**Hand-over note: five-course baroque guitar**

I visited an early-music school and two ensembles. They need a five-course baroque guitar that can be played on stage and taken abroad. It should look like a rich French instrument of about 1640: dark, shell-like body, pale lines, striped edges. Ivory, turtle shell and pearl are ruled out, because customs stops them.

**Quantity and price.** About 12 a year, to order. The player should pay around 9,000 euros.

**Strings.** Plain gut throughout, at A = 415 Hz. The first course is single and sounds 311 Hz. The other four are double: B, G, D with its upper octave, and A, both strings at the upper octave. Some players will want to double the first course later, without any work on the guitar. No string may pull more than 38 N.

**Playing.**
- Players tie on their own gut frets, up to 1 mm thick. At least eight must fit on the neck.
- At half their length the strings may lie no more than 4 mm above the playing face.
- Tuning is by hand, without tools. Each tuner must hold its pitch and turn a full circle without touching the next.
- It is held on the lap without a strap, so 1.3 kg at most.

**Handling.** It must fit the cases they own, 1,050 x 280 x 120 mm inside. The back has to bear 50 N from the heel of a hand, on a spot about 30 mm across. It lives indoors, but heated halls get dry in winter, and they want no cracks.

**Who makes it.** We are a small instrument workshop with the usual saws, sanders, lathe, CNC router, laser cutter, presses, bending irons, metalwork bench and finishing room. Our suppliers cover tonewoods, sheet plastics, leather, castings, plated hardware, tuning machines, strings and cases.

**Design reasoning**

Heights are from the soundboard's face, and lengths from the tail.

**1. How long can a gut string be at 311 Hz?**
Gut breaks, at any gauge, when length times pitch nears 240 m/s. At 311 Hz that is 772 mm. A 750 mm string would leave 3% in hand; I take 696 mm, which leaves 10%. The top string is 0.42 mm gut of 0.18 g/m, so it pulls 0.00018 x (2 x 0.696 x 311)² = 34 N. The other gauges, 0.44 to 0.88 mm, pull about 29 N. The load case is ten strings at 34 N, or 340 N.

**2. Ten tuners inside a 1,050 mm case**
The nut stands at 784 mm. Ten pegs in one row, 26 mm apart, need a head of about 280 mm and an overall length of about 1,064 mm, which the case refuses. Two rows of five need 151 mm, and the guitar ends at 937 mm.

Geared machines weigh about 30 g each. Ten would add nearly 0.3 kg at the far end of the neck and pass the mass allowance. I use friction pegs of ebonised rosewood, with a 6 mm shank and a 1:30 taper that suits a violin reamer. A string asks 34 N x 3.2 mm = 0.11 N·m of grip. The grips are 21 mm wide, so neighbours clear by 5 mm all the way round.

**3. A head that leans without short grain**
The head leans back 11.5 degrees, so the strings fall 8 to 11 degrees behind the nut and stay in their grooves. Sawn in one piece with the neck, its 9.8 mm thickness would have every fibre run out within 9.8 / sin 11.5° = 49 mm, across the peg holes. So the head is a separate piece of ebonised rosewood, glued to the neck by a V-joint.

**4. A neck that stays straight and takes tied frets**
At the nut the neck is a half oval 46 mm wide and 19 mm deep. The strings pull 10.3 mm above its centroid: 340 x 10.3 = 3.5 N·m on a section modulus of about 1,580 mm³ gives 2.2 MPa. Maple bears about 100 MPa in bending, so strength asks for no truss rod; how far the neck bends is still to be measured.

A neck glued to the finished box would hang on an end-grain joint under constant pull. I make neck, heel and inner block one piece, with a foot on the back. Each side stands in a slot in it, and a 2 degree wedge presses the side on the heel.

The ninth fret lies 282 mm from the nut, and the heel's curve begins at about 292 mm. Nine frets can therefore be tied round the neck.

**5. One playing face from nut to bridge**
The soundboard runs onto the neck as a tongue, in a pocket with 0.1 mm round it. The 1 mm fingerboard lies level with it. The nut's V-grooves are 0.8 mm up at their bottoms, and the strings leave the bridge at 5.7 mm, so their undersides are 3.25 mm up at half length. A 1 mm first fret still clears the thinnest string by about 0.25 mm.

**6. A top that moves but does not fold**
The top is spruce, 2.5 mm thick. Three spruce bars, 4 x 14 mm, cross it at about 220, 370 and 411 mm, on both sides of the soundhole. The 133 mm between the bridge and the first bar stays free, so the bridge can rock the top. That it won't sink there under 340 N isn't shown yet: the first guitar's top must be measured before stringing and again after months at pitch.

The edge binding needs a rebate 1 mm deep that reaches 6.1 mm in from the outline. The side and a fillet of glue-soaked hemp twine back the top out to 6.8 mm, so the thinned strip is supported over its whole width.

**7. A bridge held by glue alone**
The strings tie through ten holes, so the first course can be doubled at any time; nut and pegs are also ready for ten. The glue face is 1,330 mm², and 340 / 1,330 = 0.26 MPa of mean shear. The pull also tips the bridge: 340 x 5.7 = 1.9 N·m on a face 106 x 11 mm gives about 0.9 MPa of peel at its rear edge.

**8. A back without bars**
An arched back rising 25 mm at the lower bout would take the depth there, bridge included, from about 100 to 125 mm, past the case's 120 mm. The back is flat. Bars would have to be fitted by hand to tapering sides, and the price argues against those hours. So thickness does the work: 4.5 mm of birch plywood, in one sheet without a centre joint.

Solid cedar of that thickness would see an estimated 1.2 MPa across the grain under the 50 N hand, and 1.0 MPa more from drying in a heated hall. That makes 2.2 MPa, where cedar bears about 1.5. Plywood's crossed plies hardly shrink: from 9% moisture down to 5.5% it loses about 3.5 x 0.015 = 0.05% of its width. Held fully by the sides, that is 0.0005 x 10,000 = 5 MPa. The hand adds about 5 MPa, reckoned on a uniform plate 240 mm wide, and birch plywood bears about 30. These are estimates, still to be tested. Strength alone would allow 3 mm, but stiffness goes with the cube of thickness, and 3 mm would give 3.4 times as far under the hand.

**9. Shell and ivory without the animals, at 9,000 euros**
Coloured cellulose acetate gives the shell and ivory looks. Ebonised rosewood gives the black, with black acetate for the thin dark lines. Hand-sawn marquetry would swallow the price, so nearly all the decoration is flat figures for the laser, mostly in 0.8 or 1 mm stock, bent warm where they go round the sides. The 306 slanted pieces of the striped borders come in only eight shapes; one curved pair serves both upper and lower bouts.

**Making, at 12 a year**
No mould or die pays at this number.
- Soundboard: two boards jointed, dried, then routed. Each board is about 125 mm wide. Routed at 9% moisture, the top would dry about 3.5 x 0.0015 x 244 = 1.3 mm too narrow, and its joints allow 0.1 mm.
- Back: routed from one sheet of birch plywood.
- Sides, linings, purflings: cut flat and bent hot. The outline is all straights and tangent arcs, the tightest 76 mm.
- Neck, head, bridge, nut: routed. Inside corners keep a cutter's radius.
- Pegs: turned, milled flat at the grip, slit and cross-drilled. Their pale tips are turned too.
- Bars, cleats, blocks: sawn or routed to plain sections.
- Veneers, inlays, rose: laser-cut, each figure in one connected piece.
- Bought: gut strings and 4 mm hemp twine.

**Assembly**
1. Glue the head to the neck, then its veneer, inlays and edging blocks.
2. Set the sides in the neck, wedge them, and add the tail block.
3. Dry the jointed top, bridge and bars in a closed cabinet at 25% relative humidity, until their weight holds steady. Only then rout the top. With the top still flat, fit rosette, bridge, rose, bars and locating cleats. Keep it in that air until it goes on the sides.
4. Glue on the top, press in the twine, and fit the bar cleats.
5. Fit buttress and linings, then close the box with the back, its veneer already on.
6. Lay shell, stringing and waist inlays on the sides.
7. Lay edge lines, purflings, fingerboard, vine and striped borders; scrape level.
8. Add scrolls, nut and pegs; string and tune.

**Check against the brief**
- Pitch in plain gut: met; 696 mm against a breaking length of 772 mm.
- Doubling the first course: met; hole, groove and peg are there.
- 38 N a string: met, 34 N at most.
- Eight frets of 1 mm: met, nine fit.
- Strings within 4 mm: to be tested under tension, and again in summer air, which swells a top that was glued up dry. They lie at 3.25 mm before the pull bends the neck forward, which uses up part of the 0.75 mm in hand.
- Tuners turn a full circle: met, 5 mm clear.
- Tuners hold pitch by hand: to be tested. Grip depends on how hard the player pushes the peg home.
- 1.3 kg: to be tested on the scales; I expect about 1.12 kg, of which the plywood back is 0.29 kg.
- Case: met, 937 x 246 x 103 mm in 1,050 x 280 x 120 mm.
- 50 N on the back: to be tested.
- Dry winters: to be tested, on the first guitar after a month in air at 25% relative humidity. I take that for the driest hall; wood there holds about 5.5% moisture. Drying and the hand together put about 5 + 5 = 10 MPa on the back, where its plywood bears about 30. The top's bars and bridge are glued across the grain, and would stretch a top that was glued up at 9%. Glued up at 5.5%, it has 5.5 - 5.5 = 0% left to lose in that hall, so nothing pulls it apart. That leaves no margin for a drier hall, so I must ask the ensembles how dry theirs get; if it is below 25%, the cabinet must be drier too.
- No ivory, turtle shell or pearl: met. The rosewood is East Indian, a species that may cross borders in a finished instrument.
- French look: met by the shell-coloured sides, pale lines and striped borders.
- Price at 12 a year: not costed; materials and hours must be added up before release. Laser-cut marquetry, few repeated shapes, an unbarred back and no tooling serve it.

Open before release: only 2.1 mm of head wood lies outside the first peg holes, though the edging backs it. Pegs pushed hard into a trial head must show whether it splits; if so, the head must be wider there.

A trade-off I accept: laid on its back, the guitar rests on its tail and the two top pegs, which reach about 3 mm past the back's plane. 
Also open: the bridge's peel stress is permanent, so its glue joint needs care, and 0.9 MPa isn't shown to last. A sample joint must carry that load for months, in warm air too; if it creeps, the bridge needs a wider foot.

design.py (build123d, millimetres) builds the pieces and their assembly, and ends with product, the parts list, where each made piece names the folder of its shop programs. Its other words: bodies: what moves as one, the first standing still; joins: how the copies of a body hold; joints: a tree, each at 0 in the pose drawn; holds_by: the pair that keeps a setting, or hand, or load; cables: drawn only; order: each copy with the way it comes from, and how far; show: about six seconds of the product at work; stands: false if it is held, hung or bolted down; comes_out: pulls right out; in_place: wound, tied or threaded where it sits; yearly: how many are made in a year; spec: the ratings, loads, sizes and flows of such a product. Part 1 of 2:

FILE: design.py
"""Five-course baroque guitar. Its pieces lie face up: X across, Y from tail to head, Z = 0 on the soundboard."""
from collections import Counter
from itertools import accumulate, pairwise, product as pairs
from math import atan, copysign, cos, degrees, radians, tan

from build123d import *


# Body
RUNS = [(25.5, 97.5, 105), (67, 320, -22), (68, 76, 97)]  # half outline from the tail: straight, radius, turn
TAIL_DEPTH, NECK_DEPTH = 94.5, 83
TOP, SIDE, BACK = 2.5, 1.5, 4.5  # the back is thick, and has no bars
PARCHMENT = 0.5
INLAY, VENEER, GLUE = 1, 0.8, 0.1  # marquetry on the face, veneer on the box, glue line
HOLE_Y, HOLE_R, ROSETTE_R, ROSE_R = 309, 41.5, 49.5, 33.5
ROSETTE_PIECES, ROSE_EYES, EYE_R, EYELET_R, ROSE_NOTCH_R = 19, 36, 2.2, 0.9, 1.6
TONGUE_Y = 503
TONGUE_INSET = 4.5  # from the neck's edges to the tongue's ledge
CORNER = 2  # where the binding turns up the neck
BARS = {"Lower bar": 305, "Middle bar": 455, "Upper bar": 498}  # where their ends lie along the outline
BAR_W, BAR_H, BAR_SLANT = 4, 14, 20
CLEAT_W, CLEAT_H, CLEAT_SLANT = 5, 8, 45
LOCATOR, LOCATOR_PLACES = (8, 3, 2), range(35, 560, 50)  # cleats that locate the soundboard, along the outline
LINING_W, LINING_H, FILLET = 2, 8, 4.5  # FILLET: twine and glue in the corner of soundboard and side
TAIL_W, TAIL_T, BUTTRESS_W, BUTTRESS_L, BUTTRESS_H = 40, 10, 10, 25, 20

# Rope binding and the marquetry of the sides
ROPE_W, PIECE_W, PURFLING, LINE = 6, 4, 0.8, 1  # ROPE_W: the slanted pieces with their pale and dark purfling
PIECE_L, DARK_L, PALE_END, DARK_END = 6.5, 9, 6.3, 2.7  # ivory and ebony, with no hairlines between them
BODY_PIECES, BOUT_R, BOUT_TURN = 73, 83, 10.4  # on each side; one curve suits both bouts, where a pair turns so many degrees
MIDDLE, CHEVRON_W, CHEVRON_PITCH, STEEP, STRINGING = 46, 21, 34, 1.45, 1.3
CHEVRONS = {1: 7, -1: 8}  # above and below the waist
LOZENGE, CENTRE_LOZENGE, BORDER = 11.9, 16, 32.5  # half lengths
TOOTH_R, TEETH = 2.2, 4
QUATREFOIL, LARGE_QUATREFOIL = 9, 15

# Neck; frets are loops of gut that the player ties on, and none is fitted
NUT_Y, NUT_L, NUT_TOP, NUT_LINE = 784, 5, 2, 1.5
NUT_GROOVE, NUT_VEE, NUT_FALL = 1.2, 60, 5
NUT_LINE_H = 2.4  # the dark leaf is let in from above, so that the nut stays one piece
NUT_HALF, NECK_HALF = 23, 26.5
NECK_PIECES, VINE_LEAF_W = 40, 3.5
NUT_DEEP, NECK_DEEP = 19, 23
HEEL_L, HEEL_TIP = 33, 4
HEEL_BLEND = 8  # the ball cutter's radius
BLOCK_Y, FOOT_Y, FOOT_T, FOOT_R = 432, 395, 8, 10
SLOT_X, SLOT_LEAN = 14, 9
WEDGE_W, WEDGE_L, WEDGE_T, WEDGE_TAPER, WEDGE_ROOM = 6, 62, 5.5, 2, 9  # WEDGE_ROOM: left to drive it further
V_HALF, V_L, V_R = 14, 32, 3.5  # V-joint of head and neck

# Head and pegs
HEAD_L, HEAD_LEAN, HEAD_HALF, TIP_HALF = 151, 11.5, 24, 24.5
LEAF, LEAVES, HEAD_START = 1.2, 9, 0.3  # edging and veneer start clear of the nut
PLAQUE_W, PLAQUE_L, PLAQUE_Y, HANGER_Y, HANGER_D = 24, 13, 136, 147, 3
HEAD_ROPE_X, HEAD_ROPE_Y, HEAD_ROPE_LEAN = 8.5, 124, 0.7
HEAD_PIECES, HEAD_PIECE_Y, HEAD_PITCH, CROSS_PITCH = 7, 10, 16.5, 12
LINE_SHORT = 2.5  # the head's lines stop short, so that its veneer stays one piece
SCALLOPS = [(1.2, HEAD_START), (1.3, 14), (3.8, 28), (1.4, 37), (1.2, 50.5), (4.5, 53.5), (1.2, 56.5), (1.5, 66), (3.4, 75), (2.9, 78),
            (1.2, 80), (2.9, 82), (3.4, 85), (1.5, 94), (1.2, 103), (4.5, 106), (1.2, 109), (1.4, 120), (4.5, 130), (1.5, 139),
            (1.2, HEAD_L)]  # out from the head's edge, along it; three points to an arc
PEG_Y, PEG_PITCH = 27, 26
PEG_X = [18.8, 17.4, 17.6, 18, 18.5]  # the first stands outboard, so that the second string runs clear of it
PEG_D, PEG_TAPER, PEG_PUSH = 6, 1 / 30, 0.45  # the taper of a 1:30 violin peg reamer
PEG_TOP, STRING_HOLE, STRING_HOLE_Z = 9, 1.5, 4.5
COLLAR_Z, COLLAR_D, GRIP_Z, GRIP_W, GRIP_T, LOBE_R = -23, 9, -31, 21, 7.5, 2.5
PEG_END, FLOWER_Z = -48, -41.5
SLIT_Z, SLIT_OFF = -35, 1.5  # two ivory leaves in the grip: where they end, and how far off the axis they lie
TIP_D = 3.5
TIP_STEM, TIP_STEM_L, TIP_HOLE_L = 2, 2.5, 3
PEG_TURNS = [120, 145, 15, 55, 145]

# Bridge and strings
BRIDGE_Y, BRIDGE_W, BRIDGE_H, TIE_HALF, BRIDGE_HALF = 79.5, 11, 7.5, 49, 59
COVE_R, BRIDGE_CORNER, TIE_Z = 4, 1.6, 4
TIE_CHAMFER = 0.4  # spares the gut where it is tied
FRAME_L, FRAME_W, BRIDGE_PIECES, BRIDGE_PITCH = 94, 8.5, 6, 14
STRING_L, LOOP_Z, WIND_Z, PULL = 696, 5.7, 2.2, 34  # PULL: newtons in the tautest string
BRIDGE_COURSE, BRIDGE_PAIR, NUT_COURSE, NUT_PAIR = 14, 3.5, 8, 2.5
GAUGES = [0.58, 0.58, 0.88, 0.44, 0.66, 0.66, 0.52, 0.52, 0.42, 0.42]  # pairs of A, D, G, B and E
STRUNG = {0: 0, 1: 1, 2: 2, 3: 3, 4: 4, 5: 9, 6: 8, 7: 7, 9: 5}  # string: peg; the inner E is left off, and its hole, groove and peg are free
FLOWER, FLOWER_R, FLOWER_TURN, DOT_D, PETAL_D = (72, 102.5), 6.8, 42, 4.5, 7.5

# Scrollwork: each stem runs through (x, y, width) and has round ends
SCROLL = [
    [(60.1, 77, 2), (72, 77.5, 1.8), (84, 85, 2.2), (89, 100, 2.8), (85, 111, 1.6), (76, 117, 3.5), (66, 117.5, 1.4),
     (58, 111, 1.8), (56, 102, 3.5), (59, 94, 1.5), (65, 91.5, 1.2), (70, 95, 1.2)],
    [(74, 78.5, 1.5), (76, 84, 2.5), (76, 89.5, 4)], [(76, 84, 1.5), (73, 87.5, 2), (70, 86.5, 2.2)],
    [(76, 84, 1.5), (79, 87.5, 2), (81.5, 89.5, 2.2)], [(64, 77, 1.2), (67, 79.5, 3)],
    [(87, 91, 1.5), (86, 94.5, 2.5), (83.5, 96.5, 3.5)], [(89, 101, 1.5), (85.5, 104, 1.5)]]
VINE = [
    [(0, 754, 1.2), (-5, 759, 1.3), (-5.5, 766, 1.5), (0, 771, 1.5), (6, 767, 1.5), (4.5, 761.5, 1.3), (1, 763.5, 1.5)],
    [(2, 710, 1.5), (-5, 717, 1.5), (-11, 727, 1.5), (-12, 739, 1.8), (-8, 749, 1.3), (0, 753.5, 1.3), (8, 750, 2),
     (11.5, 742, 1.2), (9.5, 734, 2), (4, 730.5, 3), (-1.5, 735, 3), (-1.5, 740, 2.5), (1.5, 742, 1.2)],
    [(4, 730, 1.5), (9, 723, 1.2), (7, 717, 1.2), (2, 716.5, 1.2), (1, 720, 1.5)],
    [(-10, 725, 1.2), (-6, 729, 1.2), (-2.5, 727, 2)],
    [(2, 671, 2.5), (8, 681, 2), (11, 692, 2), (10, 703, 2.5), (3, 709.5, 1.5), (-6, 709.5, 1.5), (-11, 702, 1.5),
     (-10, 692, 1.8), (-2, 688, 1.3), (4.5, 692, 1.3), (4, 699.5, 1.5), (-1, 701.5, 2), (-4, 698, 3)],
    [(-1.5, 688, 3), (-2, 680, 1.2), (-6, 677, 1.2), (-9, 681, 3)],
    [(2, 629, 2.5), (-6, 637, 1.8), (-12, 648, 1.8), (-12.5, 661, 2.5), (-6, 670, 3), (3, 671, 1.3), (11, 665, 1.3),
     (14, 655, 1.3), (11, 646.5, 1.3), (3, 644, 1.3), (-4, 649, 1.2), (-5, 658, 1.2), (1, 663.5, 1.2), (6.5, 660, 1.2), (5, 655, 1.5)],
    [(2.5, 629, 1.5), (2, 637, 1.3), (7, 641, 1.5), (11.5, 638, 1.8), (10, 633, 2.5)],
    [(-5.5, 636, 1.2), (-11, 635.5, 1.2), (-12, 631, 1.2), (-9.5, 628.5, 1.8)],
    [(3, 590, 1.5), (10, 597, 1.5), (14.5, 608, 1.3), (11, 621, 1.5), (1, 627.5, 2), (-9, 623, 1.5), (-14, 612, 2.5),
     (-10, 602, 2), (-2, 599, 1.5), (4.5, 604, 1.3), (3, 612, 1.5), (-3, 615, 3), (-6, 611.5, 3.5)],
    [(7, 550, 1.5), (-1, 556, 1.5), (-9, 565, 2), (-13.5, 576, 2), (-9, 586, 1.5), (1, 589.5, 1.5), (10, 585, 1.8),
     (13, 577, 2.5), (8, 569.5, 1.8), (0, 569, 2.5), (-3.5, 574, 3.5)],
    [(12.5, 577, 1.2), (9, 582, 1.2), (6, 580, 2.2)], [(7, 569, 1.2), (7.5, 562, 1.2), (4, 559.5, 1.2), (2, 562.5, 1.5)],
    [(-7.5, 563, 1.5), (-7, 553, 1.2), (-11, 549.5, 1.2), (-12.5, 554, 2.5)], [(7, 550, 1.2), (12, 552, 1.2), (11.5, 556, 2.8)],
    [(6, 551, 1.3), (12, 542, 2), (13, 531, 2), (9, 522, 1.8), (0, 518.5, 2), (-9, 522, 2), (-12, 531, 2), (-7, 539, 1.5), (0, 538.5, 2)],
    [(12, 528, 1.2), (6, 525, 1.2), (2.5, 529, 2.2)]]
VINE_BUDS = [(0, 773, 4), (1.5, 764.5, 3.5), (2, 721, 3.5), (3.5, 657.5, 3.8), (2.5, 653, 4), (7, 654, 4), (4.5, 655, 3), (1, 536.5, 7)]
VINE_LEAVES = [(9, 749, 6, 754.5), (-11.5, 730, -13, 741), (-8, 721, -11.5, 726), (4, 730.5, 10, 728), (10, 704, 6.5, 711),
               (-8, 708, -12.5, 704), (-11, 699, -12, 690.5), (2, 671, 8.5, 674), (-7, 638, -7, 645), (1, 630, -2, 637),
               (-13, 608, -10.5, 601), (2, 613, 6.5, 612), (-7, 587, -1.5, 592.5), (-12, 581, -10, 588.5), (7, 569, 11.5, 567),
               (12, 542, 14.5, 534), (13, 532, 14, 526), (12, 527, 10, 521), (7, 521, 3.5, 517), (1, 518.5, -5.5, 517),
               (-8, 521, -13, 523), (-12, 529, -14, 535), (-10, 536, -8.5, 542.5)]  # root, tip


def spot(s, inset=0):
    """The place s along the body's outline, so far inside it: its x runs on, its y points inward."""
    place = Location()
    for straight, radius, turn in RUNS:
        along = min(s, straight)
        angle = min(degrees((s - along) / radius), abs(turn))
        centre = copysign(radius, turn)
        place *= Pos(along, centre) * Rot(Z=copysign(angle, turn)) * Pos(0, -centre)
        s -= along + radius * radians(angle)
    return place * Pos(s, inset)


STOPS = list(accumulate(length for straight, radius, turn in RUNS for length in (straight, radius * radians(abs(turn)))))
WAIST, WAIST_R, SHOULDER = (STOPS[2] + STOPS[3]) / 2, RUNS[1][1], STOPS[-1]
FULL, BODY = SHOULDER + spot(SHOULDER).position.X, spot(SHOULDER).position.Y
INSIDE, JOINT_Y = VENEER + SIDE, BODY - VENEER  # JOINT_Y: where the heel bears on the sides
ROPE_MIDDLE, ROPE_EDGE = GLUE + PIECE_W / 2, 2 * GLUE + PIECE_W
PALE_INSET, DARK_INSET = ROPE_W - 2 * PURFLING - GLUE, ROPE_W - PURFLING
PANEL_Y, ROSETTE_ROPE_R = TONGUE_Y + ROPE_W + GLUE, ROSETTE_R - ROPE_W + ROPE_MIDDLE
SLOPE = degrees(atan((TAIL_DEPTH - NECK_DEPTH) / BODY))
BACK_FACE = Plane(Location((0, 0, -TAIL_DEPTH), (SLOPE, 0, 0)))
BACK_INSIDE = BACK_FACE.offset(VENEER + BACK)
HEAD = Location((0, NUT_Y + NUT_L, 0), (-HEAD_LEAN, 0, 0))
HEAD_T = LEAF * LEAVES
MARQUETRY, UNDER_TOP = Pos(Z=-INLAY / 2), Pos(Z=-TOP)
FLIP = Rot(Y=180)
HANDS = [Location(), FLIP]
ON_BASE, BELOW = (Align.CENTER, Align.CENTER, Align.MIN), (Align.CENTER, Align.CENTER, Align.MAX)


def slot(hand=1):
    """The floor of the slot in the neck that takes the right (1) or left (-1) side."""
    return Location((hand * SLOT_X, JOINT_Y, -INLAY), (0, hand * SLOT_LEAN, 0))


def rim(inset, start=0, end=FULL):
    """A stretch of the outline, so far inside it."""
    with BuildLine() as line:
        for a, b in pairwise([start, *[s for s in STOPS if start < s < end], end]):
            first, middle, last = (spot(s, inset).position for s in (a, (a + b) / 2, b))
            if (first + last - middle * 2).length < 1e-6:
                Line(first, last)
            else:
                ThreePointArc(first, middle, last)
    return line.edges()


def band(outer, inner, start=0, end=FULL):
    ends = [Edge.make_line(spot(s, outer).position, spot(s, inner).position) for s in (start, end)]
    return Face(Wire([*rim(outer, start, end), *rim(inner, start, end), *ends]))


def half_plate(inset):
    return Face(Wire([*rim(inset), Edge.make_line(spot(0, inset).position, spot(FULL, inset).position)]))


def whole_plate(inset):
    with BuildSketch() as figure:
        add(half_plate(inset))
        mirror(about=Plane.YZ)
    return figure.sketch


def plate(shape, thickness=INLAY):
    """A flat piece about its middle plane, which serves either way up."""
    with BuildPart() as piece:
        with BuildSketch():
            add(shape)
        extrude(amount=thickness / 2, both=True)
    return piece.part


def left(piece):
    return piece.mirror(Plane.YZ)


# Figures of the marquetry; a window is its inlay grown by the glue line
def polygon(*corners, grow=0):
    with BuildSketch() as figure:
        add(Face(Wire.make_polygon(corners)))
        if grow:
            offset(amount=grow, kind=Kind.INTERSECTION)
    return figure.sketch


def rope_piece(length=PIECE_L, grow=0):
    a, b = length / 2, PIECE_W / 2
    return polygon((-a - b, -b), (a - b, -b), (a + b, b), (b - a, b), grow=grow)


def lozenge(half, grow=0):
    return polygon((half, 0), (0, half / STEEP), (-half, 0), (0, -half / STEEP), grow=grow)


def quatrefoil(size, grow=0):
    with BuildSketch() as figure:
        Circle(size / 5 + grow)
        with PolarLocations(size * 0.32, 4):
            Circle(size * 0.18 + grow)
    return figure.sketch


def stems(stalks, grow=0):
    with BuildSketch() as figure:
        for points in stalks:
            spine, count = Edge.make_spline([Vector(p) for p in points]), 3 * len(points)
            rows = [(spine @ (k / count), spine % (k / count)) for k in range(count + 1)]
            rows = [(Vector(p.X, p.Y), Vector(t.X, t.Y).normalized() * (p.Z / 2 + grow)) for p, t in rows]
            one, other = ([p + t.rotate(Axis.Z, angle) for p, t in rows] for angle in (-90, 90))
            with BuildLine():
                Spline(one)
                ThreePointArc(one[-1], rows[-1][0] + rows[-1][1], other[-1])
                Spline(other[::-1])
                ThreePointArc(other[0], rows[0][0] - rows[0][1], one[0])
            make_face()
    return figure.sketch


def with_rope(ground, places):
    """An ebony ground with a window for each ivory piece of the rope."""
    window = rope_piece(grow=GLUE)
    with BuildSketch() as figure:
        add(ground)
        add([place * window for place in places], mode=Mode.SUBTRACT)
    return figure.sketch


# Rope binding: slanted pieces of ivory and ebony, laid in turn against a pale and a dark purfling
def make_rope_piece():
    return plate(rope_piece())


def make_dark_rope_piece():
    return plate(rope_piece(DARK_L))


def rope_end(length):
    a, b = length / 2, PIECE_W / 2
    return plate(polygon((-a, -b), (a - b, -b), (a + b, b), (-a, b)))


def make_pale_rope_end():
    return rope_end(PALE_END)


def make_dark_rope_end():
    return rope_end(DARK_END)


def curved_piece(length, radius, turn):
    """A slanted piece on a curve, along which a pair of them turns so many degrees."""
    a, b, rate = length / 2, PIECE_W / 2, turn / (PIECE_L + DARK_L + 2 * GLUE)
    outer, inner = ([(Pos(Y=radius) * Rot(Z=(x + y) * rate) * Pos(Y=y - radius)).position for x in (-a, 0, a)] for y in (-b, b))
    with BuildSketch() as piece:
        with BuildLine():
            for arc, end in ((outer, inner[-1]), (inner[::-1], outer[0])):
                ThreePointArc(arc)
                Line(arc[-1], end)
        make_face()
    return plate(piece.sketch)


def make_pale_bout_piece():
    return curved_piece(PIECE_L, BOUT_R, BOUT_TURN)


def make_dark_bout_piece():
    return curved_piece(DARK_L, BOUT_R, BOUT_TURN)


def make_pale_rosette_piece():
    return curved_piece(PIECE_L, ROSETTE_ROPE_R, 360 / ROSETTE_PIECES)


def make_dark_rosette_piece():
    return curved_piece(DARK_L, ROSETTE_ROPE_R, 360 / ROSETTE_PIECES)


def rope(length, count, dark_first):
    """So many pieces between two square ends, with even joints: the name of each, and how far along its middle lies."""
    middles, ends = [("Rope piece", PIECE_L), ("Dark rope piece", DARK_L)], [("Pale rope end", PALE_END), ("Dark rope end", DARK_END)]
    row = [(middles if 0 < k <= count else ends)[(k + dark_first) % 2] for k in range(count + 2)]
    joint = (length - sum(size for _, size in row)) / len(row)
    return [(kind, end - (size + joint) / 2) for (kind, size), end in zip(row, accumulate(size + joint for _, size in row))]


def laid(pieces, place):
    """The names and places of a rope's pieces; its last end is turned round."""
    return [(kind, place(s) * Rot(Z=180 * (s == pieces[-1][1]))) for kind, s in pieces]


def purfling(inset):
    """A strip on edge, bent to half the body's outline."""
    return plate(band(inset, inset + PURFLING, GLUE / 2, SHOULDER))


def make_pale_purfling():
    return purfling(PALE_INSET)


def make_dark_purfling():
    return purfling(DARK_INSET)


def make_edge_line():
    return purfling(0)


def tongue_line(inset):
    """The purfling that runs on from the shoulders round the soundboard's tongue."""
    with BuildSketch() as line:
        add(field(inset))
        add(field(inset + PURFLING), mode=Mode.SUBTRACT)
        with Locations((0, BODY)):
            Rectangle(2 * (FULL - SHOULDER - GLUE), BODY, mode=Mode.INTERSECT)
    return plate(line.sketch)


def make_pale_tongue_line():
    return tongue_line(PALE_INSET)


def make_dark_tongue_line():
    return tongue_line(DARK_INSET)


def rosette_ring(inset):
    with BuildSketch() as ring:
        Circle(ROSETTE_R - ROPE_W + inset + PURFLING)
        Circle(ROSETTE_R - ROPE_W + inset, mode=Mode.SUBTRACT)
    return plate(ring.sketch)


def make_pale_ring():
    return rosette_ring(PALE_INSET)


def make_dark_ring():
    return rosette_ring(DARK_INSET)


# Soundboard
CHANNEL = ROSETTE_ROPE_R - ROPE_EDGE / 2, ROSETTE_R + GLUE  # inner and outer radius of the rosette's bed
LOCATORS = [spot(s, INSIDE + GLUE + LOCATOR[1] / 2) for s in LOCATOR_PLACES]


def neck_half(y):
    return NECK_HALF + (NUT_HALF - NECK_HALF) * (y - BODY) / (NUT_Y - BODY)


def neck_strip(start, end, inset=0):
    a, b = neck_half(start) - inset, neck_half(end) - inset
    return polygon((-a, start), (a, start), (b, end), (-b, end))


def soundboard_outline(inset, tongue_inset, corner):
    with BuildSketch() as board:
        add([whole_plate(inset), neck_strip(BODY - 2 * ROPE_W, PANEL_Y - tongue_inset, tongue_inset)])
        fillet([board.vertices().sort_by_distance((hand * (NECK_HALF - tongue_inset), BODY - inset))[0] for hand in (1, -1)], corner)
    return board.sketch


def field(inset=ROPE_W + GLUE):
    """What the binding runs round."""
    return soundboard_outline(inset, inset, CORNER + inset - ROPE_W - GLUE)


def underside(grow=0):
    """The soundboard with the ledge that carries the binding; grown, it is the seat in the neck."""
    with BuildSketch() as board:
        add(soundboard_outline(VENEER + GLUE - grow, TONGUE_INSET - grow, CORNER - grow))
        fillet(board.vertices().group_by(Axis.Y)[-1], CORNER + grow)
    return board.sketch


def make_soundboard():
    """Cut from two bookmatched boards, which are jointed, glued and dried first."""
    with BuildPart() as board:
        with BuildSketch(Plane.XY.offset(-INLAY)):
            add(underside())
        extrude(amount=INLAY - TOP)
        with BuildSketch():
            add(field())
            with Locations((0, HOLE_Y)):
                Circle(CHANNEL[1], mode=Mode.SUBTRACT)
                Circle(CHANNEL[0])
        extrude(amount=-INLAY)
        with Locations((0, HOLE_Y)):
            Hole(HOLE_R)
    return board.part

def make_rose():
    with BuildSketch() as rose:
        Circle(HOLE_R + ROPE_W)  # glue rim
        Circle(ROSE_R, mode=Mode.SUBTRACT)
        with PolarLocations((HOLE_R + ROSE_R) / 2, ROSE_EYES):
            Circle(EYE_R, mode=Mode.SUBTRACT)
        with PolarLocations(HOLE_R - ROSE_NOTCH_R, ROSE_EYES, 180 / ROSE_EYES):
            Circle(EYELET_R, mode=Mode.SUBTRACT)
        with PolarLocations(ROSE_R, ROSE_EYES, 180 / ROSE_EYES):
            Circle(ROSE_NOTCH_R, mode=Mode.SUBTRACT)
    return plate(rose.sketch, PARCHMENT)


def bar_end(s):
    """Half a bar's length, and the mitre at which it meets the side."""
    end = spot(s, INSIDE + GLUE)
    return end.position.X, 90 - end.orientation.Z


def bar(s):
    """A bar's ends are cut on a slant, to pass over the twine."""
    half, mitre = bar_end(s)
    with BuildPart() as piece:
        Box(2 * half + BAR_H, BAR_W, BAR_H, align=ON_BASE)
        for hand in (1, -1):
            end = Plane((hand * half, 0, 0), z_dir=(hand, -tan(radians(mitre)), tan(radians(BAR_SLANT))))
            split(bisect_by=end, keep=Keep.BOTTOM)
    return piece.part


def make_lower_bar():
    return bar(BARS["Lower bar"])


def make_middle_bar():
    return bar(BARS["Middle bar"])


def make_upper_bar():
    return bar(BARS["Upper bar"])

def make_cleat():
    with BuildPart() as cleat:
        with BuildSketch(Plane.YZ):
            add(polygon((0, 0), (0, -CLEAT_H - CLEAT_W * tan(radians(CLEAT_SLANT))), (CLEAT_W, -CLEAT_H), (CLEAT_W, 0)))
        extrude(amount=CLEAT_W / 2, both=True)
    return cleat.part


def make_locating_cleat():
    with BuildPart() as cleat:
        Box(*LOCATOR, align=BELOW)
    return cleat.part


def make_twine_right():  # soaked in glue and pressed into the corner, over the cleats; it backs the binding's whole rebate
    start = TAIL_W / 2 + LINE
    with BuildPart() as twine:
        with BuildSketch(Plane(spot(start, INSIDE) * Plane.YZ.location)):
            Circle(FILLET)
            Rectangle(FILLET, FILLET, align=(Align.MIN, Align.MAX), mode=Mode.INTERSECT)
        sweep(path=Wire(rim(INSIDE, start, SHOULDER - LINE)))
        with Locations([at * Pos(Y=-LINE / 2) for at in LOCATORS]):
            Box(LOCATOR[0], LOCATOR[1] + LINE, 2 * LOCATOR[2], mode=Mode.SUBTRACT)
    return twine.part


def make_twine_left():
    return left(make_twine_right())


# Sides and back
def layer(outer, inner, top, bottom, start=GLUE / 2, end=FULL):
    """A bent layer of the right side, between two planes."""
    with BuildPart() as piece:
        extrude(band(outer, inner, start, end), amount=TAIL_DEPTH, dir=(0, 0, -1))
        split(bisect_by=top, keep=Keep.BOTTOM)
        split(bisect_by=bottom)
    return piece.part


def make_side_right():  # it ends on the floor of its slot in the neck
    with BuildPart() as side:
        add(layer(VENEER, INSIDE, Plane.XY.offset(-TOP), BACK_INSIDE))
        with Locations(slot() * Pos(X=GLUE)):
            Box(NECK_HALF, 2 * ROPE_W, 2 * TAIL_DEPTH, align=(Align.MAX, Align.CENTER, Align.CENTER), mode=Mode.SUBTRACT)
    return side.part


def make_side_left():
    return left(make_side_right())


def make_lining_right():
    return layer(INSIDE, INSIDE + LINING_W, BACK_INSIDE.offset(LINING_H), BACK_INSIDE, TAIL_W / 2 + LINE, SHOULDER - LINE)


def make_lining_left():
    return left(make_lining_right())


def on_side(along=0, across=0):
    """A place on the right side, from the middle of the waist: x toward the neck, y toward the face, z outward."""
    return spot(WAIST + along) * Pos(Z=across - MIDDLE) * Rot(X=90)


def zigzag(corners, grow):
    half = (STRINGING / 2 + grow) / cos(atan(STEEP))
    sections = [Wire.make_polygon([(on_side(along + a, across) * Pos(Z=z)).position
                                   for a, z in ((-half, -6), (half, -6), (half, 6), (-half, 6))]) for along, across in corners]
    return Solid.make_loft(sections, ruled=True)


def stringing_figure(grow=0):
    """The ivory lines, as prisms through the veneer."""
    # They stop short of the edge, so that the shell's chevrons hang together
    front, through, peak = 2 * CHEVRON_W - LINE / 2 + grow, MIDDLE + ROPE_W, 5 * LOZENGE
    lines = [zigzag([(0, LINE - peak / STEEP), (0, -through)], grow)]
    for way, count in CHEVRONS.items():
        for k in range(1, count):
            top = way * (peak + k * CHEVRON_PITCH)
            end = min(front, front + (SHOULDER - WAIST - top) / STEEP - LINE)
            lines.append(zigzag([(top - way * STEEP * (CHEVRON_W - abs(CHEVRON_W - abs(y))), y)
                                 for y in (end, CHEVRON_W, 0, -CHEVRON_W, -through)], grow))
        for hand, end in ((1, front), (-1, front - 3 * LINE)):  # those that leave the large diamond
            for root in (CHEVRON_W, 4 * LOZENGE / STEEP):
                lines.append(zigzag([(way * (peak + STEEP * (y - 2 * root)), hand * y) for y in (root - LINE / 2, end)], grow))
    return [*lines, on_side() * plate(lozenge(peak, STRINGING / 2 + grow), 2 * CENTRE_LOZENGE)]


def heel_figure(grow):
    """Neck and heel where they meet the sides, as a prism through the veneer."""
    (top, wide, _), (tip, narrow, _) = HEEL
    with BuildPart() as figure:
        with BuildSketch(Plane.XZ.offset(-BODY)):
            add(polygon((-wide, top), (-narrow, tip), (narrow, tip), (wide, top), grow=grow))
            with Locations((0, -INLAY)):
                Ellipse(NECK_HALF + grow, NECK_DEEP + grow)
        extrude(amount=ROPE_W, both=True)
    return figure.part


def veneer(bottom, short=0):
    """It hangs under the edge line and butts on the heel, or stops so far short of it."""
    return layer(0, VENEER, Plane.XY.offset(-2 * INLAY - GLUE), bottom) - heel_figure(2 * GLUE + short)


def make_shell_right():
    with BuildPart() as shell:
        add(veneer(BACK_FACE.offset(STRINGING + GLUE), STRINGING + GLUE))
        add(stringing_figure(GLUE), mode=Mode.SUBTRACT)
    return shell.part


def make_shell_left():
    return left(make_shell_right())


def lozenge_border(grow=0):
    """Half of the toothed ebony border in the large lozenge."""
    teeth = [k / (TEETH + 1) for k in range(1, TEETH + 1)]
    with BuildSketch() as border:
        add(lozenge(BORDER, grow))
        add(lozenge(CENTRE_LOZENGE, STRINGING + GLUE - grow), mode=Mode.SUBTRACT)
        with Locations([(BORDER * t, hand * BORDER * (1 - t) / STEEP) for t in teeth for hand in (1, -1)]):
            Circle(TOOTH_R - grow, mode=Mode.SUBTRACT)
        split(bisect_by=Plane.YZ.offset(STRINGING - grow))
    return border.sketch


def panel(hand, grow=0):
    a, b = 2 * LOZENGE, LOZENGE
    corners = [(a, -b), (b, -a), (-a, b), (-b, a)]
    return polygon(*[(x, hand * y / STEEP) for x, y in corners], grow=grow - STRINGING / 2 - GLUE)


SMALL_LOZENGES = [(4 * LOZENGE * a, 4 * LOZENGE * b / STEEP) for a, b in ((1, 0), (0, 1), (-1, 0), (0, -1))]
PANELS = {hand: [(2 * LOZENGE * way, 2 * LOZENGE * way * hand / STEEP) for way in (1, -1)] for hand in (1, -1)}


def make_stringing_right():
    windows = [(on_side(*at), lozenge(LOZENGE, -STRINGING / 2)) for at in SMALL_LOZENGES]
    windows += [(on_side(*at), panel(hand, GLUE)) for hand in PANELS for at in PANELS[hand]]
    windows += [(on_side() * Rot(Z=turn), lozenge_border(GLUE)) for turn in (0, 180)]
    windows += [(on_side(), lozenge(CENTRE_LOZENGE, GLUE))]
    with BuildPart() as lines:
        add([*stringing_figure(), heel_figure(2 * GLUE + STRINGING)])
        with Locations(BACK_FACE):  # the line along the back's edge
            Box(BODY, 3 * BODY, 2 * STRINGING)
        add(veneer(BACK_FACE), mode=Mode.INTERSECT)
        add([place * plate(window, ROPE_W) for place, window in windows], mode=Mode.SUBTRACT)
    return lines.part


def make_stringing_left():
    return left(make_stringing_right())


def waist_inlay(shape, window=None):
    """A piece of veneer, bent to the hollow of the waist."""
    with BuildPart() as piece:
        add(plate(shape - window if window else shape, ROPE_W))
        with Locations(Location((0, 0, WAIST_R), (90, 0, 0))):
            Cylinder(WAIST_R + VENEER, TAIL_DEPTH, mode=Mode.INTERSECT)
            Cylinder(WAIST_R, TAIL_DEPTH, mode=Mode.SUBTRACT)
    return piece.part


def make_rising_panel():
    return waist_inlay(panel(-1))


def make_falling_panel():
    return waist_inlay(panel(1))


def make_lozenge_border():
    return waist_inlay(lozenge_border())


def make_centre_lozenge():
    return waist_inlay(lozenge(CENTRE_LOZENGE), quatrefoil(LARGE_QUATREFOIL, GLUE))


def make_small_lozenge():
    return waist_inlay(lozenge(LOZENGE, -STRINGING / 2 - GLUE), quatrefoil(QUATREFOIL, GLUE))


def make_large_quatrefoil():
    return waist_inlay(quatrefoil(LARGE_QUATREFOIL))


def make_quatrefoil():
    return plate(quatrefoil(QUATREFOIL), VENEER)


def make_back():  # cut from one sheet, whose crossed plies hardly shrink in dry air
    return plate(whole_plate(VENEER + GLUE), BACK)


def make_back_veneer():  # plain shell
    return plate(whole_plate(VENEER + GLUE), VENEER)


def back_z(y):
    """The height of the back's inner face."""
    return -TAIL_DEPTH + VENEER + BACK + y * tan(radians(SLOPE))


def make_tail_block():
    a, b = INSIDE, INSIDE + TAIL_T
    with BuildPart() as block:
        with BuildSketch(Plane.YZ):
            add(polygon((a, -TOP), (a, back_z(a)), (b, back_z(b)), (b, -TOP)))
        extrude(amount=TAIL_W / 2, both=True)
    return block.part


def make_buttress():
    lean = BUTTRESS_H * tan(radians(SLOPE))
    with BuildPart() as buttress:
        with BuildSketch(Plane.YZ):
            add(polygon((0, 0), (BUTTRESS_L, 0), (BUTTRESS_L - BUTTRESS_H, BUTTRESS_H), (lean, BUTTRESS_H)))
        extrude(amount=BUTTRESS_W / 2, both=True)
    return buttress.part


# Neck
def v_joint():
    """The neck's end, seen square to the head: shoulders and a V."""
    with BuildSketch() as joint:
        wide = NECK_HALF + V_R
        add(polygon((-wide, -V_L), (wide, -V_L), (wide, 0), (V_HALF, 0), (0, V_L), (-V_HALF, 0), (-wide, 0)))
        fillet(joint.vertices().filter_by(lambda v: abs(v.X) < wide), V_R)
    return joint.sketch


def neck_size(y):
    """Half width and depth of the neck's oval."""
    return neck_half(y), NECK_DEEP + (NUT_DEEP - NECK_DEEP) * (y - BODY) / (NUT_Y - BODY)


HEEL = [(-INLAY, NECK_HALF - LINE, HEEL_L), (-NECK_DEPTH, HEEL_TIP, HEEL_TIP)]  # height, half width, length
WEDGE = Pos(0, -SIDE, -WEDGE_ROOM)  # its thin end, in the slot


def wedge_outline(start=0, end=WEDGE_L):
    taper = tan(radians(WEDGE_TAPER))
    return [(0, -start), (-WEDGE_T - start * taper, -start), (-WEDGE_T - end * taper, -end), (0, -end)]


def slot_outline():
    return polygon(*[(y - SIDE if y else 0, z - WEDGE_ROOM) for y, z in wedge_outline(-2 * WEDGE_ROOM, NECK_DEPTH)])


def make_wedge():
    with BuildPart() as wedge:
        with BuildSketch(Plane.YZ):
            add(polygon(*wedge_outline()))
        extrude(amount=WEDGE_W / 2, both=True)
    return wedge.part


def block_outline():  # the neck block and its foot, from the side
    foot = back_z(FOOT_Y) + FOOT_T
    with BuildSketch() as block:
        add(polygon((JOINT_Y, -TOP), (BLOCK_Y, -TOP), (BLOCK_Y, foot), (FOOT_Y, foot), (FOOT_Y, back_z(FOOT_Y)), (JOINT_Y, back_z(JOINT_Y))))
        fillet(block.vertices().sort_by_distance((BLOCK_Y, foot))[0], FOOT_R)
    return block.sketch


def make_neck():
    with BuildPart() as neck:
        for y in (BLOCK_Y - HEEL_L, NUT_Y + 2 * V_L):
            with BuildSketch(Plane.XZ.offset(-y)), Locations((0, -INLAY)):
                Ellipse(*neck_size(y))
        loft()
        for z, half, length in HEEL:
            with BuildSketch(Plane.XY.offset(z)), Locations((0, JOINT_Y)):
                Ellipse(half, length)
        loft()
        fillet(neck.edges(Select.NEW), HEEL_BLEND)
        split(bisect_by=Plane.XY.offset(-INLAY), keep=Keep.BOTTOM)
        split(bisect_by=Plane.XZ.offset(-JOINT_Y), keep=Keep.BOTTOM)
        with BuildSketch(Plane.YZ):
            add(block_outline())
        extrude(amount=NECK_HALF, both=True)
        with BuildSketch(Plane.XY.offset(-TOP)):  # pocket that locates the soundboard's tongue
            add(underside(GLUE))
        extrude(amount=TOP, mode=Mode.SUBTRACT)
        with BuildSketch(Plane(slot() * Plane.YZ.location)):  # a slot in which the wedge presses the side on the heel
            add(slot_outline())
        mirror(extrude(amount=NECK_HALF, mode=Mode.SUBTRACT), Plane.YZ, mode=Mode.SUBTRACT)
        with BuildSketch(Plane(HEAD)):
            Rectangle(2 * NECK_HALF, 3 * V_L, align=(Align.CENTER, Align.MIN))
            add(v_joint(), mode=Mode.SUBTRACT)
        extrude(amount=2 * NECK_DEEP, both=True, mode=Mode.SUBTRACT)
        split(bisect_by=Plane(HEAD).offset(-INLAY), keep=Keep.BOTTOM)
    return neck.part


def fingerboard_panel(inset):
    return neck_strip(PANEL_Y + inset, NUT_Y - ROPE_EDGE - inset, ROPE_EDGE + inset)


def make_fingerboard_line():
    return plate(fingerboard_panel(0) - fingerboard_panel(LINE))


def vine(grow=0):
    with BuildSketch() as figure:
        add(stems(VINE + [[(x, y, LINE), (u, v, VINE_LEAF_W)] for x, y, u, v in VINE_LEAVES], grow))
        for x, y, d in VINE_BUDS:
            with Locations((x, y)):
                Circle(d / 2 + grow)
    return Face(figure.face().outer_wire())


def make_vine():
    return plate(vine())


def make_fingerboard():
    return plate(fingerboard_panel(GLUE + LINE) - vine(GLUE))


def string_x(course, pair):
    return [k * course + side * pair / 2 for k in range(-2, 3) for side in (-1, 1)]


def nut_grooves():
    half = NUT_TOP * tan(radians(NUT_VEE / 2))
    with BuildSketch() as grooves, Locations([(x, 0) for x in string_x(NUT_COURSE, NUT_PAIR)]):
        add(polygon((0, 0), (half, NUT_TOP), (-half, NUT_TOP)))
    return grooves.sketch


def make_nut():
    with BuildPart() as nut:
        with Locations((0, NUT_L / 2, NUT_TOP)):
            Box(2 * NUT_HALF, NUT_L, NUT_TOP + INLAY, align=BELOW)
            Box(2 * NUT_HALF, NUT_LINE + GLUE, NUT_LINE_H, align=BELOW, mode=Mode.SUBTRACT)
        with BuildSketch(Plane(Location((0, 0, NUT_TOP - NUT_GROOVE), (90 - NUT_FALL, 0, 0)))):
            add(nut_grooves())
        extrude(amount=2 * NUT_L, both=True, mode=Mode.SUBTRACT)
    return nut.part


def make_nut_line():
    """The dark leaf in the nut; its notches are as deep as the grooves' far ends, and carry no string."""
    with BuildSketch() as leaf:
        Rectangle(2 * NUT_HALF, NUT_LINE_H, align=(Align.CENTER, Align.MAX))
        with Locations((0, -NUT_GROOVE - NUT_L * tan(radians(NUT_FALL)))):
            add(nut_grooves(), mode=Mode.SUBTRACT)
    return plate(leaf.sketch, NUT_LINE)


# Head
def head_half(y):
    return HEAD_HALF + (TIP_HALF - HEAD_HALF) * y / HEAD_L


def head_outline(start=0):
    return polygon((-head_half(start), start), (head_half(start), start), (TIP_HALF, HEAD_L), (-TIP_HALF, HEAD_L))


PEGS = [(hand * x, PEG_Y + k * PEG_PITCH) for hand in (-1, 1) for k, x in enumerate(PEG_X)]
PEG_FLATS = [Rot(Z=turn) * Pos(0, -GRIP_T / 2, FLOWER_Z) * Rot(X=90) for turn in (0, 180)]
PEG_SLITS = [flat * Pos(0, -FLOWER_Z, SLIT_OFF - GRIP_T / 2) for flat in PEG_FLATS]
HEAD_ROPE_EDGE = Pos(HEAD_ROPE_X) * Rot(Z=-HEAD_ROPE_LEAN)
HEAD_ROPE = [hand * HEAD_ROPE_EDGE * Pos(0, HEAD_PIECE_Y + k * HEAD_PITCH) * Rot(Z=90) * FLIP
             for hand in HANDS for k in range(HEAD_PIECES)]
HEAD_ROPE += [Pos(k * CROSS_PITCH / 2, HEAD_ROPE_Y) for k in (-1, 1)]


def peg_r(z):
    return (PEG_D - z * PEG_TAPER) / 2


def socket_r(z):
    """The player pushes the peg PEG_PUSH past first touch, which wedges it; wear and scatter only shift it along its axis."""
    return peg_r(z + PEG_PUSH)


def make_head():
    with BuildPart() as head:
        with BuildSketch(Plane.XY.offset(-INLAY)):
            add(head_outline())
            add(v_joint(), mode=Mode.SUBTRACT)
            with Locations((0, HANGER_Y)):
                Circle(HANGER_D / 2, mode=Mode.SUBTRACT)
        extrude(amount=INLAY - HEAD_T)
        with Locations(PEGS):
            Cone(socket_r(-HEAD_T), socket_r(0), HEAD_T, align=BELOW, mode=Mode.SUBTRACT)
    return head.part


def head_line(side, grow=0):
    """An ivory line along the outer (1) or inner (-1) edge of the rope, with its cross line."""
    x, y = side * (ROPE_W + LINE) / 2, HEAD_ROPE_Y + side * (ROPE_W + LINE) / 2
    foot, corner, top = ((HEAD_ROPE_EDGE * Pos(x, v)).position for v in (LINE_SHORT, y, HEAD_L - LINE_SHORT if side > 0 else y))
    with BuildSketch() as line:
        SlotArc(Edge.make_line(foot, top), LINE + 2 * grow)
        SlotArc(Edge.make_line((0, corner.Y), corner), LINE + 2 * grow)
        mirror(about=Plane.YZ)
    return line.sketch


def make_outer_head_line():
    return plate(head_line(1))


def make_inner_head_line():
    return plate(head_line(-1))


def make_plaque():
    with BuildPart() as plaque:
        Box(PLAQUE_W, PLAQUE_L, INLAY)
    return plaque.part


def make_head_veneer():
    with BuildSketch() as face:
        add(head_outline(HEAD_START))
        add([head_line(1, GLUE), head_line(-1, GLUE)], mode=Mode.SUBTRACT)
        with Locations(PEGS):
            Circle(PEG_D / 2 + 2 * GLUE, mode=Mode.SUBTRACT)
        with Locations((0, PLAQUE_Y)):
            Rectangle(PLAQUE_W + 2 * GLUE, PLAQUE_L + 2 * GLUE, mode=Mode.SUBTRACT)
        with Locations((0, HANGER_Y)):
            Circle(HANGER_D / 2, mode=Mode.SUBTRACT)
    return plate(with_rope(face.sketch, HEAD_ROPE))


def make_edging():
    """One leaf of the head's scalloped edge; nine are glued up into a block, and that to the head."""
    points = [(head_half(y) + out, y) for out, y in SCALLOPS]
    with BuildSketch() as leaf:
        with BuildLine():
            for k in range(0, len(points) - 1, 2):
                ThreePointArc(points[k:k + 3])
            Polyline(points[-1], (TIP_HALF, HEAD_L), (head_half(HEAD_START), HEAD_START), points[0])
        make_face()
    return plate(leaf.sketch, LEAF)


def peg_profile():
    """Shank, collar and grip, as (radius, height)."""
    shank, neck = (peg_r(COLLAR_Z), COLLAR_Z), (GRIP_T / 2 - GLUE, GRIP_Z)
    with BuildLine() as profile:
        end = Line((0, PEG_END), (GRIP_W / 2 - LOBE_R, PEG_END))
        lobe = JernArc(end @ 1, end % 1, LOBE_R, 140)
        TangentArc(lobe @ 1, neck, tangent=lobe % 1)
        ThreePointArc(neck, (COLLAR_D / 2, (COLLAR_Z + GRIP_Z) / 2), shank)
        Polyline(shank, (peg_r(PEG_TOP), PEG_TOP), (0, PEG_TOP))
    return profile.wire()


def peg_section():
    return Face(Wire([*peg_profile().edges(), Edge.make_line((0, PEG_END), (0, PEG_TOP))]))

def make_peg():
    with BuildPart() as peg:
        with BuildSketch(Plane.XZ):
            add(peg_section())
        revolve(axis=Axis.Z)
        for flat in PEG_FLATS:
            with Locations(flat):
                Box(2 * GRIP_W, 2 * (GRIP_Z - FLOWER_Z), GRIP_W, align=ON_BASE, mode=Mode.SUBTRACT)
            with BuildSketch(Plane(flat)):
                add(quatrefoil(QUATREFOIL, GLUE))
            extrude(amount=-VENEER, mode=Mode.SUBTRACT)
        with Locations([slit * Pos(Y=SLIT_Z) for slit in PEG_SLITS]):
            Box(2 * GRIP_W, GRIP_W, VENEER + GLUE, align=(Align.CENTER, Align.MAX, Align.CENTER), mode=Mode.SUBTRACT)
        with Locations((0, 0, PEG_TOP)):
            Hole(TIP_STEM / 2, TIP_HOLE_L)
        with Locations(Location((0, 0, STRING_HOLE_Z), (90, 0, 0))):
            Hole(STRING_HOLE / 2)
    return peg.part


def make_peg_line():
    with BuildSketch() as leaf:
        add(peg_section())
        mirror(about=Plane.YZ)
        split(bisect_by=Plane.XZ.offset(-SLIT_Z))
    return plate(leaf.sketch, VENEER)


def make_peg_tip():
    with BuildPart() as tip:
        Sphere(TIP_D / 2, arc_size1=0, align=ON_BASE)
        Cylinder((TIP_STEM - GLUE / 2) / 2, TIP_STEM_L, align=BELOW)
    return tip.part


# Bridge
BRIDGE_ROPE = GridLocations(BRIDGE_PITCH, 0, BRIDGE_PIECES, 1).locations
DOTS = [Pos(*FLOWER), *[Pos(*FLOWER) * Rot(Z=FLOWER_TURN + 60 * k) * Pos(FLOWER_R) for k in range(6)]]

def bridge_outline():
    w, knee = BRIDGE_W / 2, TIE_HALF + COVE_R
    half = [(knee, -w), (knee + BRIDGE_CORNER, -BRIDGE_W), (BRIDGE_HALF, -BRIDGE_W), (BRIDGE_HALF, 0), (knee + BRIDGE_CORNER, w)]
    with BuildSketch() as outline:
        add(polygon(*half, *[(-x, y) for x, y in half[::-1]]))
        fillet(outline.vertices(), BRIDGE_CORNER)
    return outline.sketch


def bridge_frame(grow=0):
    with BuildSketch() as frame:
        RectangleRounded(FRAME_L + 2 * grow, FRAME_W + 2 * grow, LINE + grow)
    return frame.sketch


def bridge_strip(grow=0):
    a, b = FRAME_L / 2 - LINE, FRAME_W / 2 - LINE
    return polygon((-a, -b), (a - PIECE_W, -b), (a, b), (PIECE_W - a, b), grow=grow)


def make_bridge():
    with BuildPart() as bridge:
        extrude(bridge_outline(), BRIDGE_H)
        with BuildSketch(Plane.XZ), GridLocations(2 * (TIE_HALF + BRIDGE_W), 0, 2, 1), Locations((0, BRIDGE_H)):
            SlotOverall(2 * BRIDGE_W, 2 * COVE_R)
        extrude(amount=BRIDGE_W, both=True, mode=Mode.SUBTRACT)
        chamfer(bridge.edges().group_by(Axis.Z)[-1].filter_by(Axis.X), TIE_CHAMFER)
        with BuildSketch(Plane.XY.offset(BRIDGE_H)):
            add(bridge_frame(GLUE))
        extrude(amount=-INLAY, mode=Mode.SUBTRACT)
        with Locations([Location((x, 0, TIE_Z), (90, 0, 0)) for x in string_x(BRIDGE_COURSE, BRIDGE_PAIR)]):
            Hole(STRING_HOLE / 2)
    return bridge.part


def make_bridge_line():
    return plate(bridge_frame() - bridge_strip(GLUE))


def make_bridge_inlay():
    return plate(with_rope(bridge_strip(), BRIDGE_ROPE))


def make_scroll():
    with BuildSketch() as scroll:
        add(stems(SCROLL))
        with Locations(DOTS):
            Circle(PETAL_D / 2)
        with Locations(FLOWER):
            Circle(FLOWER_R)
        with Locations(DOTS):
            Circle(DOT_D / 2 + GLUE, mode=Mode.SUBTRACT)
    return plate(scroll.sketch)


def make_dot():
    with BuildPart() as dot:
        Cylinder(DOT_D / 2, INLAY)
    return dot.part


# Where the pieces go, with the guitar upright on its tail
UP = Rot(X=90)
FACE, HEAD_FACE, ON_TOP = UP * MARQUETRY, UP * HEAD * MARQUETRY, UP * Pos(Z=INLAY / 2)
ROSETTE, BRIDGE_TOP = FACE * Pos(Y=HOLE_Y), FACE * Pos(0, BRIDGE_Y, BRIDGE_H)
SIDES = [UP, UP * Pos(Z=-MIDDLE) * FLIP * Pos(Z=MIDDLE)]
PEG_PLACES = [UP * HEAD * Pos(*at) * Rot(Z=turn) for at, turn in zip(PEGS, 2 * PEG_TURNS)]
CLEAT = Pos(Z=-TOP - BAR_H)
ON_BACK = UP * BACK_FACE.location
NECK_LEAN = degrees(atan((NECK_HALF - NUT_HALF) / (NUT_Y - BODY)))
NECK_EDGE = Pos(NUT_HALF - ROPE_MIDDLE, NUT_Y) * Rot(Z=90 + NECK_LEAN) * FLIP


def on_body(kind, s):
    """The bouts take curved pieces; the waist is flat enough for straight ones."""
    curved = {"Rope piece": "Pale bout piece", "Dark rope piece": "Dark bout piece"}
    return curved.get(kind, kind) if STOPS[0] < s < STOPS[1] or STOPS[4] < s + PIECE_W / 2 else kind, s


def cross_rope(y, count, dark_first, hand):
    half = neck_half(y) - ROPE_EDGE + GLUE / 2
    return laid(rope(2 * half, count, dark_first), lambda s: FACE * Pos(Y=y) * hand * Pos(s - half))


BODY_ROPE = [on_body(*piece) for piece in rope(FULL - NECK_HALF - 2 * GLUE, BODY_PIECES, False)]
NECK_ROPE = rope(NUT_Y - BODY + ROPE_EDGE - GLUE, NECK_PIECES, False)
ROPES = {"head": [("Rope piece", HEAD_FACE * at) for at in HEAD_ROPE],
         "bridge": [("Rope piece", BRIDGE_TOP * at) for at in BRIDGE_ROPE],
         "rosette": [(("Pale", "Dark")[k % 2] + " rosette piece", ROSETTE * Rot(Z=180 * k / ROSETTE_PIECES) * Pos(Y=-ROSETTE_ROPE_R))
                     for k in range(2 * ROSETTE_PIECES)],
         "tongue": cross_rope(PANEL_Y - ROPE_MIDDLE, 5, True, HANDS[0]),
         "nut": cross_rope(NUT_Y - ROPE_MIDDLE, 3, False, HANDS[1])}
for name, hand in zip(("right", "left"), HANDS):
    ROPES[f"body {name}"] = laid(BODY_ROPE, lambda s: FACE * hand * spot(s, ROPE_MIDDLE))
    ROPES[f"neck {name}"] = laid(NECK_ROPE, lambda s: FACE * hand * NECK_EDGE * Pos(s))


def rope_places(piece):
    return [at for run in ROPES.values() for kind, at in run if kind == piece]


def copies(piece, places):
    return [place * piece for place in places]


def at_waist(spots=((0, 0),), then=Location()):
    return [side * on_side(*at) * then for side in SIDES for at in spots]


def bar_place(name):
    return UP * CLEAT * Pos(Y=spot(BARS[name], INSIDE + GLUE).position.Y)


def leaves(first):
    return [UP * HEAD * Pos(Z=-LEAF * (k + 0.5)) * hand for k in range(first, LEAVES, 2) for hand in HANDS]


if __name__ == "__main__":
    assembly = Compound(children=[
        UP * make_neck(),  # Neck-1
        UP * HEAD * make_head(),  # Head-1
        *copies(make_edging(), leaves(0)),  # Pale edging
        *copies(make_edging(), leaves(1)),  # Dark edging
        HEAD_FACE * make_head_veneer(),  # Head veneer-1
        HEAD_FACE * make_outer_head_line(),  # Outer head line-1
        HEAD_FACE * make_inner_head_line(),  # Inner head line-1
        HEAD_FACE * Pos(Y=PLAQUE_Y) * make_plaque(),  # Plaque-1
        UP * make_side_right(),  # Side right-1
        UP * make_side_left(),  # Side left-1
        *copies(make_wedge(), [UP * slot(hand) * WEDGE * Pos(hand * (GLUE + WEDGE_W / 2)) for hand in (1, -1)]),  # Wedge
        UP * make_tail_block(),  # Tail block-1
        UP * Location((0, INSIDE + TAIL_T, back_z(INSIDE + TAIL_T)), (SLOPE, 0, 0)) * make_buttress(),  # Buttress-1
        ROSETTE * make_dark_ring(),  # Dark ring-1
        ROSETTE * make_pale_ring(),  # Pale ring-1
        UP * Pos(0, HOLE_Y, -TOP - PARCHMENT / 2) * make_rose(),  # Rose-1
        bar_place("Lower bar") * make_lower_bar(),  # Lower bar-1
        bar_place("Middle bar") * make_middle_bar(),  # Middle bar-1
        bar_place("Upper bar") * make_upper_bar(),  # Upper bar-1
        *copies(make_cleat(), [UP * CLEAT * hand * spot(s, INSIDE + GLUE) * hand for hand in HANDS for s in BARS.values()]),  # Cleat
        *copies(make_locating_cleat(), [UP * UNDER_TOP * hand * at * hand for hand in HANDS for at in LOCATORS]),  # Locating cleat
        UP * UNDER_TOP * make_twine_right(),  # Twine right-1
        UP * UNDER_TOP * make_twine_left(),  # Twine left-1
        UP * make_lining_right(),  # Lining right-1
        UP * make_lining_left(),  # Lining left-1
        ON_BACK * Pos(Z=VENEER + BACK / 2) * make_back(),  # Back-1
        ON_BACK * Pos(Z=VENEER / 2) * make_back_veneer(),  # Back veneer-1
        UP * make_shell_right(),  # Shell right-1
        UP * make_shell_left(),  # Shell left-1
        UP * make_stringing_right(),  # Stringing right-1
        UP * make_stringing_left(),  # Stringing left-1
        *copies(make_rising_panel(), at_waist(PANELS[-1])),  # Rising panel
        *copies(make_falling_panel(), at_waist(PANELS[1])),  # Falling panel
        *copies(make_lozenge_border(), [at * Rot(Z=turn) for at in at_waist() for turn in (0, 180)]),  # Lozenge border
        *copies(make_centre_lozenge(), at_waist()),  # Centre lozenge
        *copies(make_large_quatrefoil(), at_waist()),  # Large quatrefoil
        *copies(make_small_lozenge(), at_waist(SMALL_LOZENGES)),  # Small lozenge
        *copies(make_quatrefoil(), at_waist(SMALL_LOZENGES, Pos(Z=-VENEER / 2))),  # Quatrefoil
        *copies(make_edge_line(), [FACE * Pos(Z=-INLAY) * hand for hand in HANDS]),  # Edge line
        *copies(make_dark_purfling(), [FACE * hand for hand in HANDS]),  # Dark purfling
        *copies(make_pale_purfling(), [FACE * hand for hand in HANDS]),  # Pale purfling
        FACE * make_dark_tongue_line(),  # Dark tongue line-1
        FACE * make_pale_tongue_line(),  # Pale tongue line-1
        FACE * make_fingerboard_line(),  # Fingerboard line-1
        FACE * make_fingerboard(),  # Fingerboard-1
        FACE * make_vine(),  # Vine-1
        UP * Pos(Y=BRIDGE_Y) * make_bridge(),  # Bridge-1
        BRIDGE_TOP * make_bridge_line(),  # Bridge line-1
        BRIDGE_TOP * make_bridge_inlay(),  # Bridge inlay-1
        *copies(make_rope_piece(), rope_places("Rope piece")),  # Rope piece
        *copies(make_dark_rope_piece(), rope_places("Dark rope piece")),  # Dark rope piece
        *copies(make_pale_bout_piece(), rope_places("Pale bout piece")),  # Pale bout piece
        *copies(make_dark_bout_piece(), rope_places("Dark bout piece")),  # Dark bout piece
        *copies(make_pale_rosette_piece(), rope_places("Pale rosette piece")),  # Pale rosette piece
        *copies(make_dark_rosette_piece(), rope_places("Dark rosette piece")),  # Dark rosette piece
        *copies(make_pale_rope_end(), rope_places("Pale rope end")),  # Pale rope end
        *copies(make_dark_rope_end(), rope_places("Dark rope end")),  # Dark rope end
        *copies(make_scroll(), [ON_TOP * hand for hand in HANDS]),  # Scroll
        *copies(make_dot(), [ON_TOP * hand * at for hand in HANDS for at in DOTS]),  # Dot
        UP * make_soundboard(),  # Soundboard-1
        UP * Pos(Y=NUT_Y) * make_nut(),  # Nut-1
        UP * Location((0, NUT_Y + NUT_L / 2, NUT_TOP), (90, 0, 0)) * make_nut_line(),  # Nut line-1
        *copies(make_peg(), PEG_PLACES),  # Peg
        *copies(make_peg_line(), [peg * slit for peg in PEG_PLACES for slit in PEG_SLITS]),  # Peg line
        *copies(make_peg_tip(), [peg * Pos(Z=PEG_TOP) for peg in PEG_PLACES]),  # Peg tip
        *copies(make_quatrefoil(), [peg * flat * Pos(Z=-VENEER / 2) for peg in PEG_PLACES for flat in PEG_FLATS]),  # Quatrefoil
    ])


def names(piece, count, first=1):
    return [f"{piece}-{k}" for k in range(first, first + count)]


def point(place):
    return [round(v, 3) for v in place.position]


def way(place, direction=(0, 0, 1)):
    return [round(v, 5) for v in (place * Pos(direction)).position - place.position]
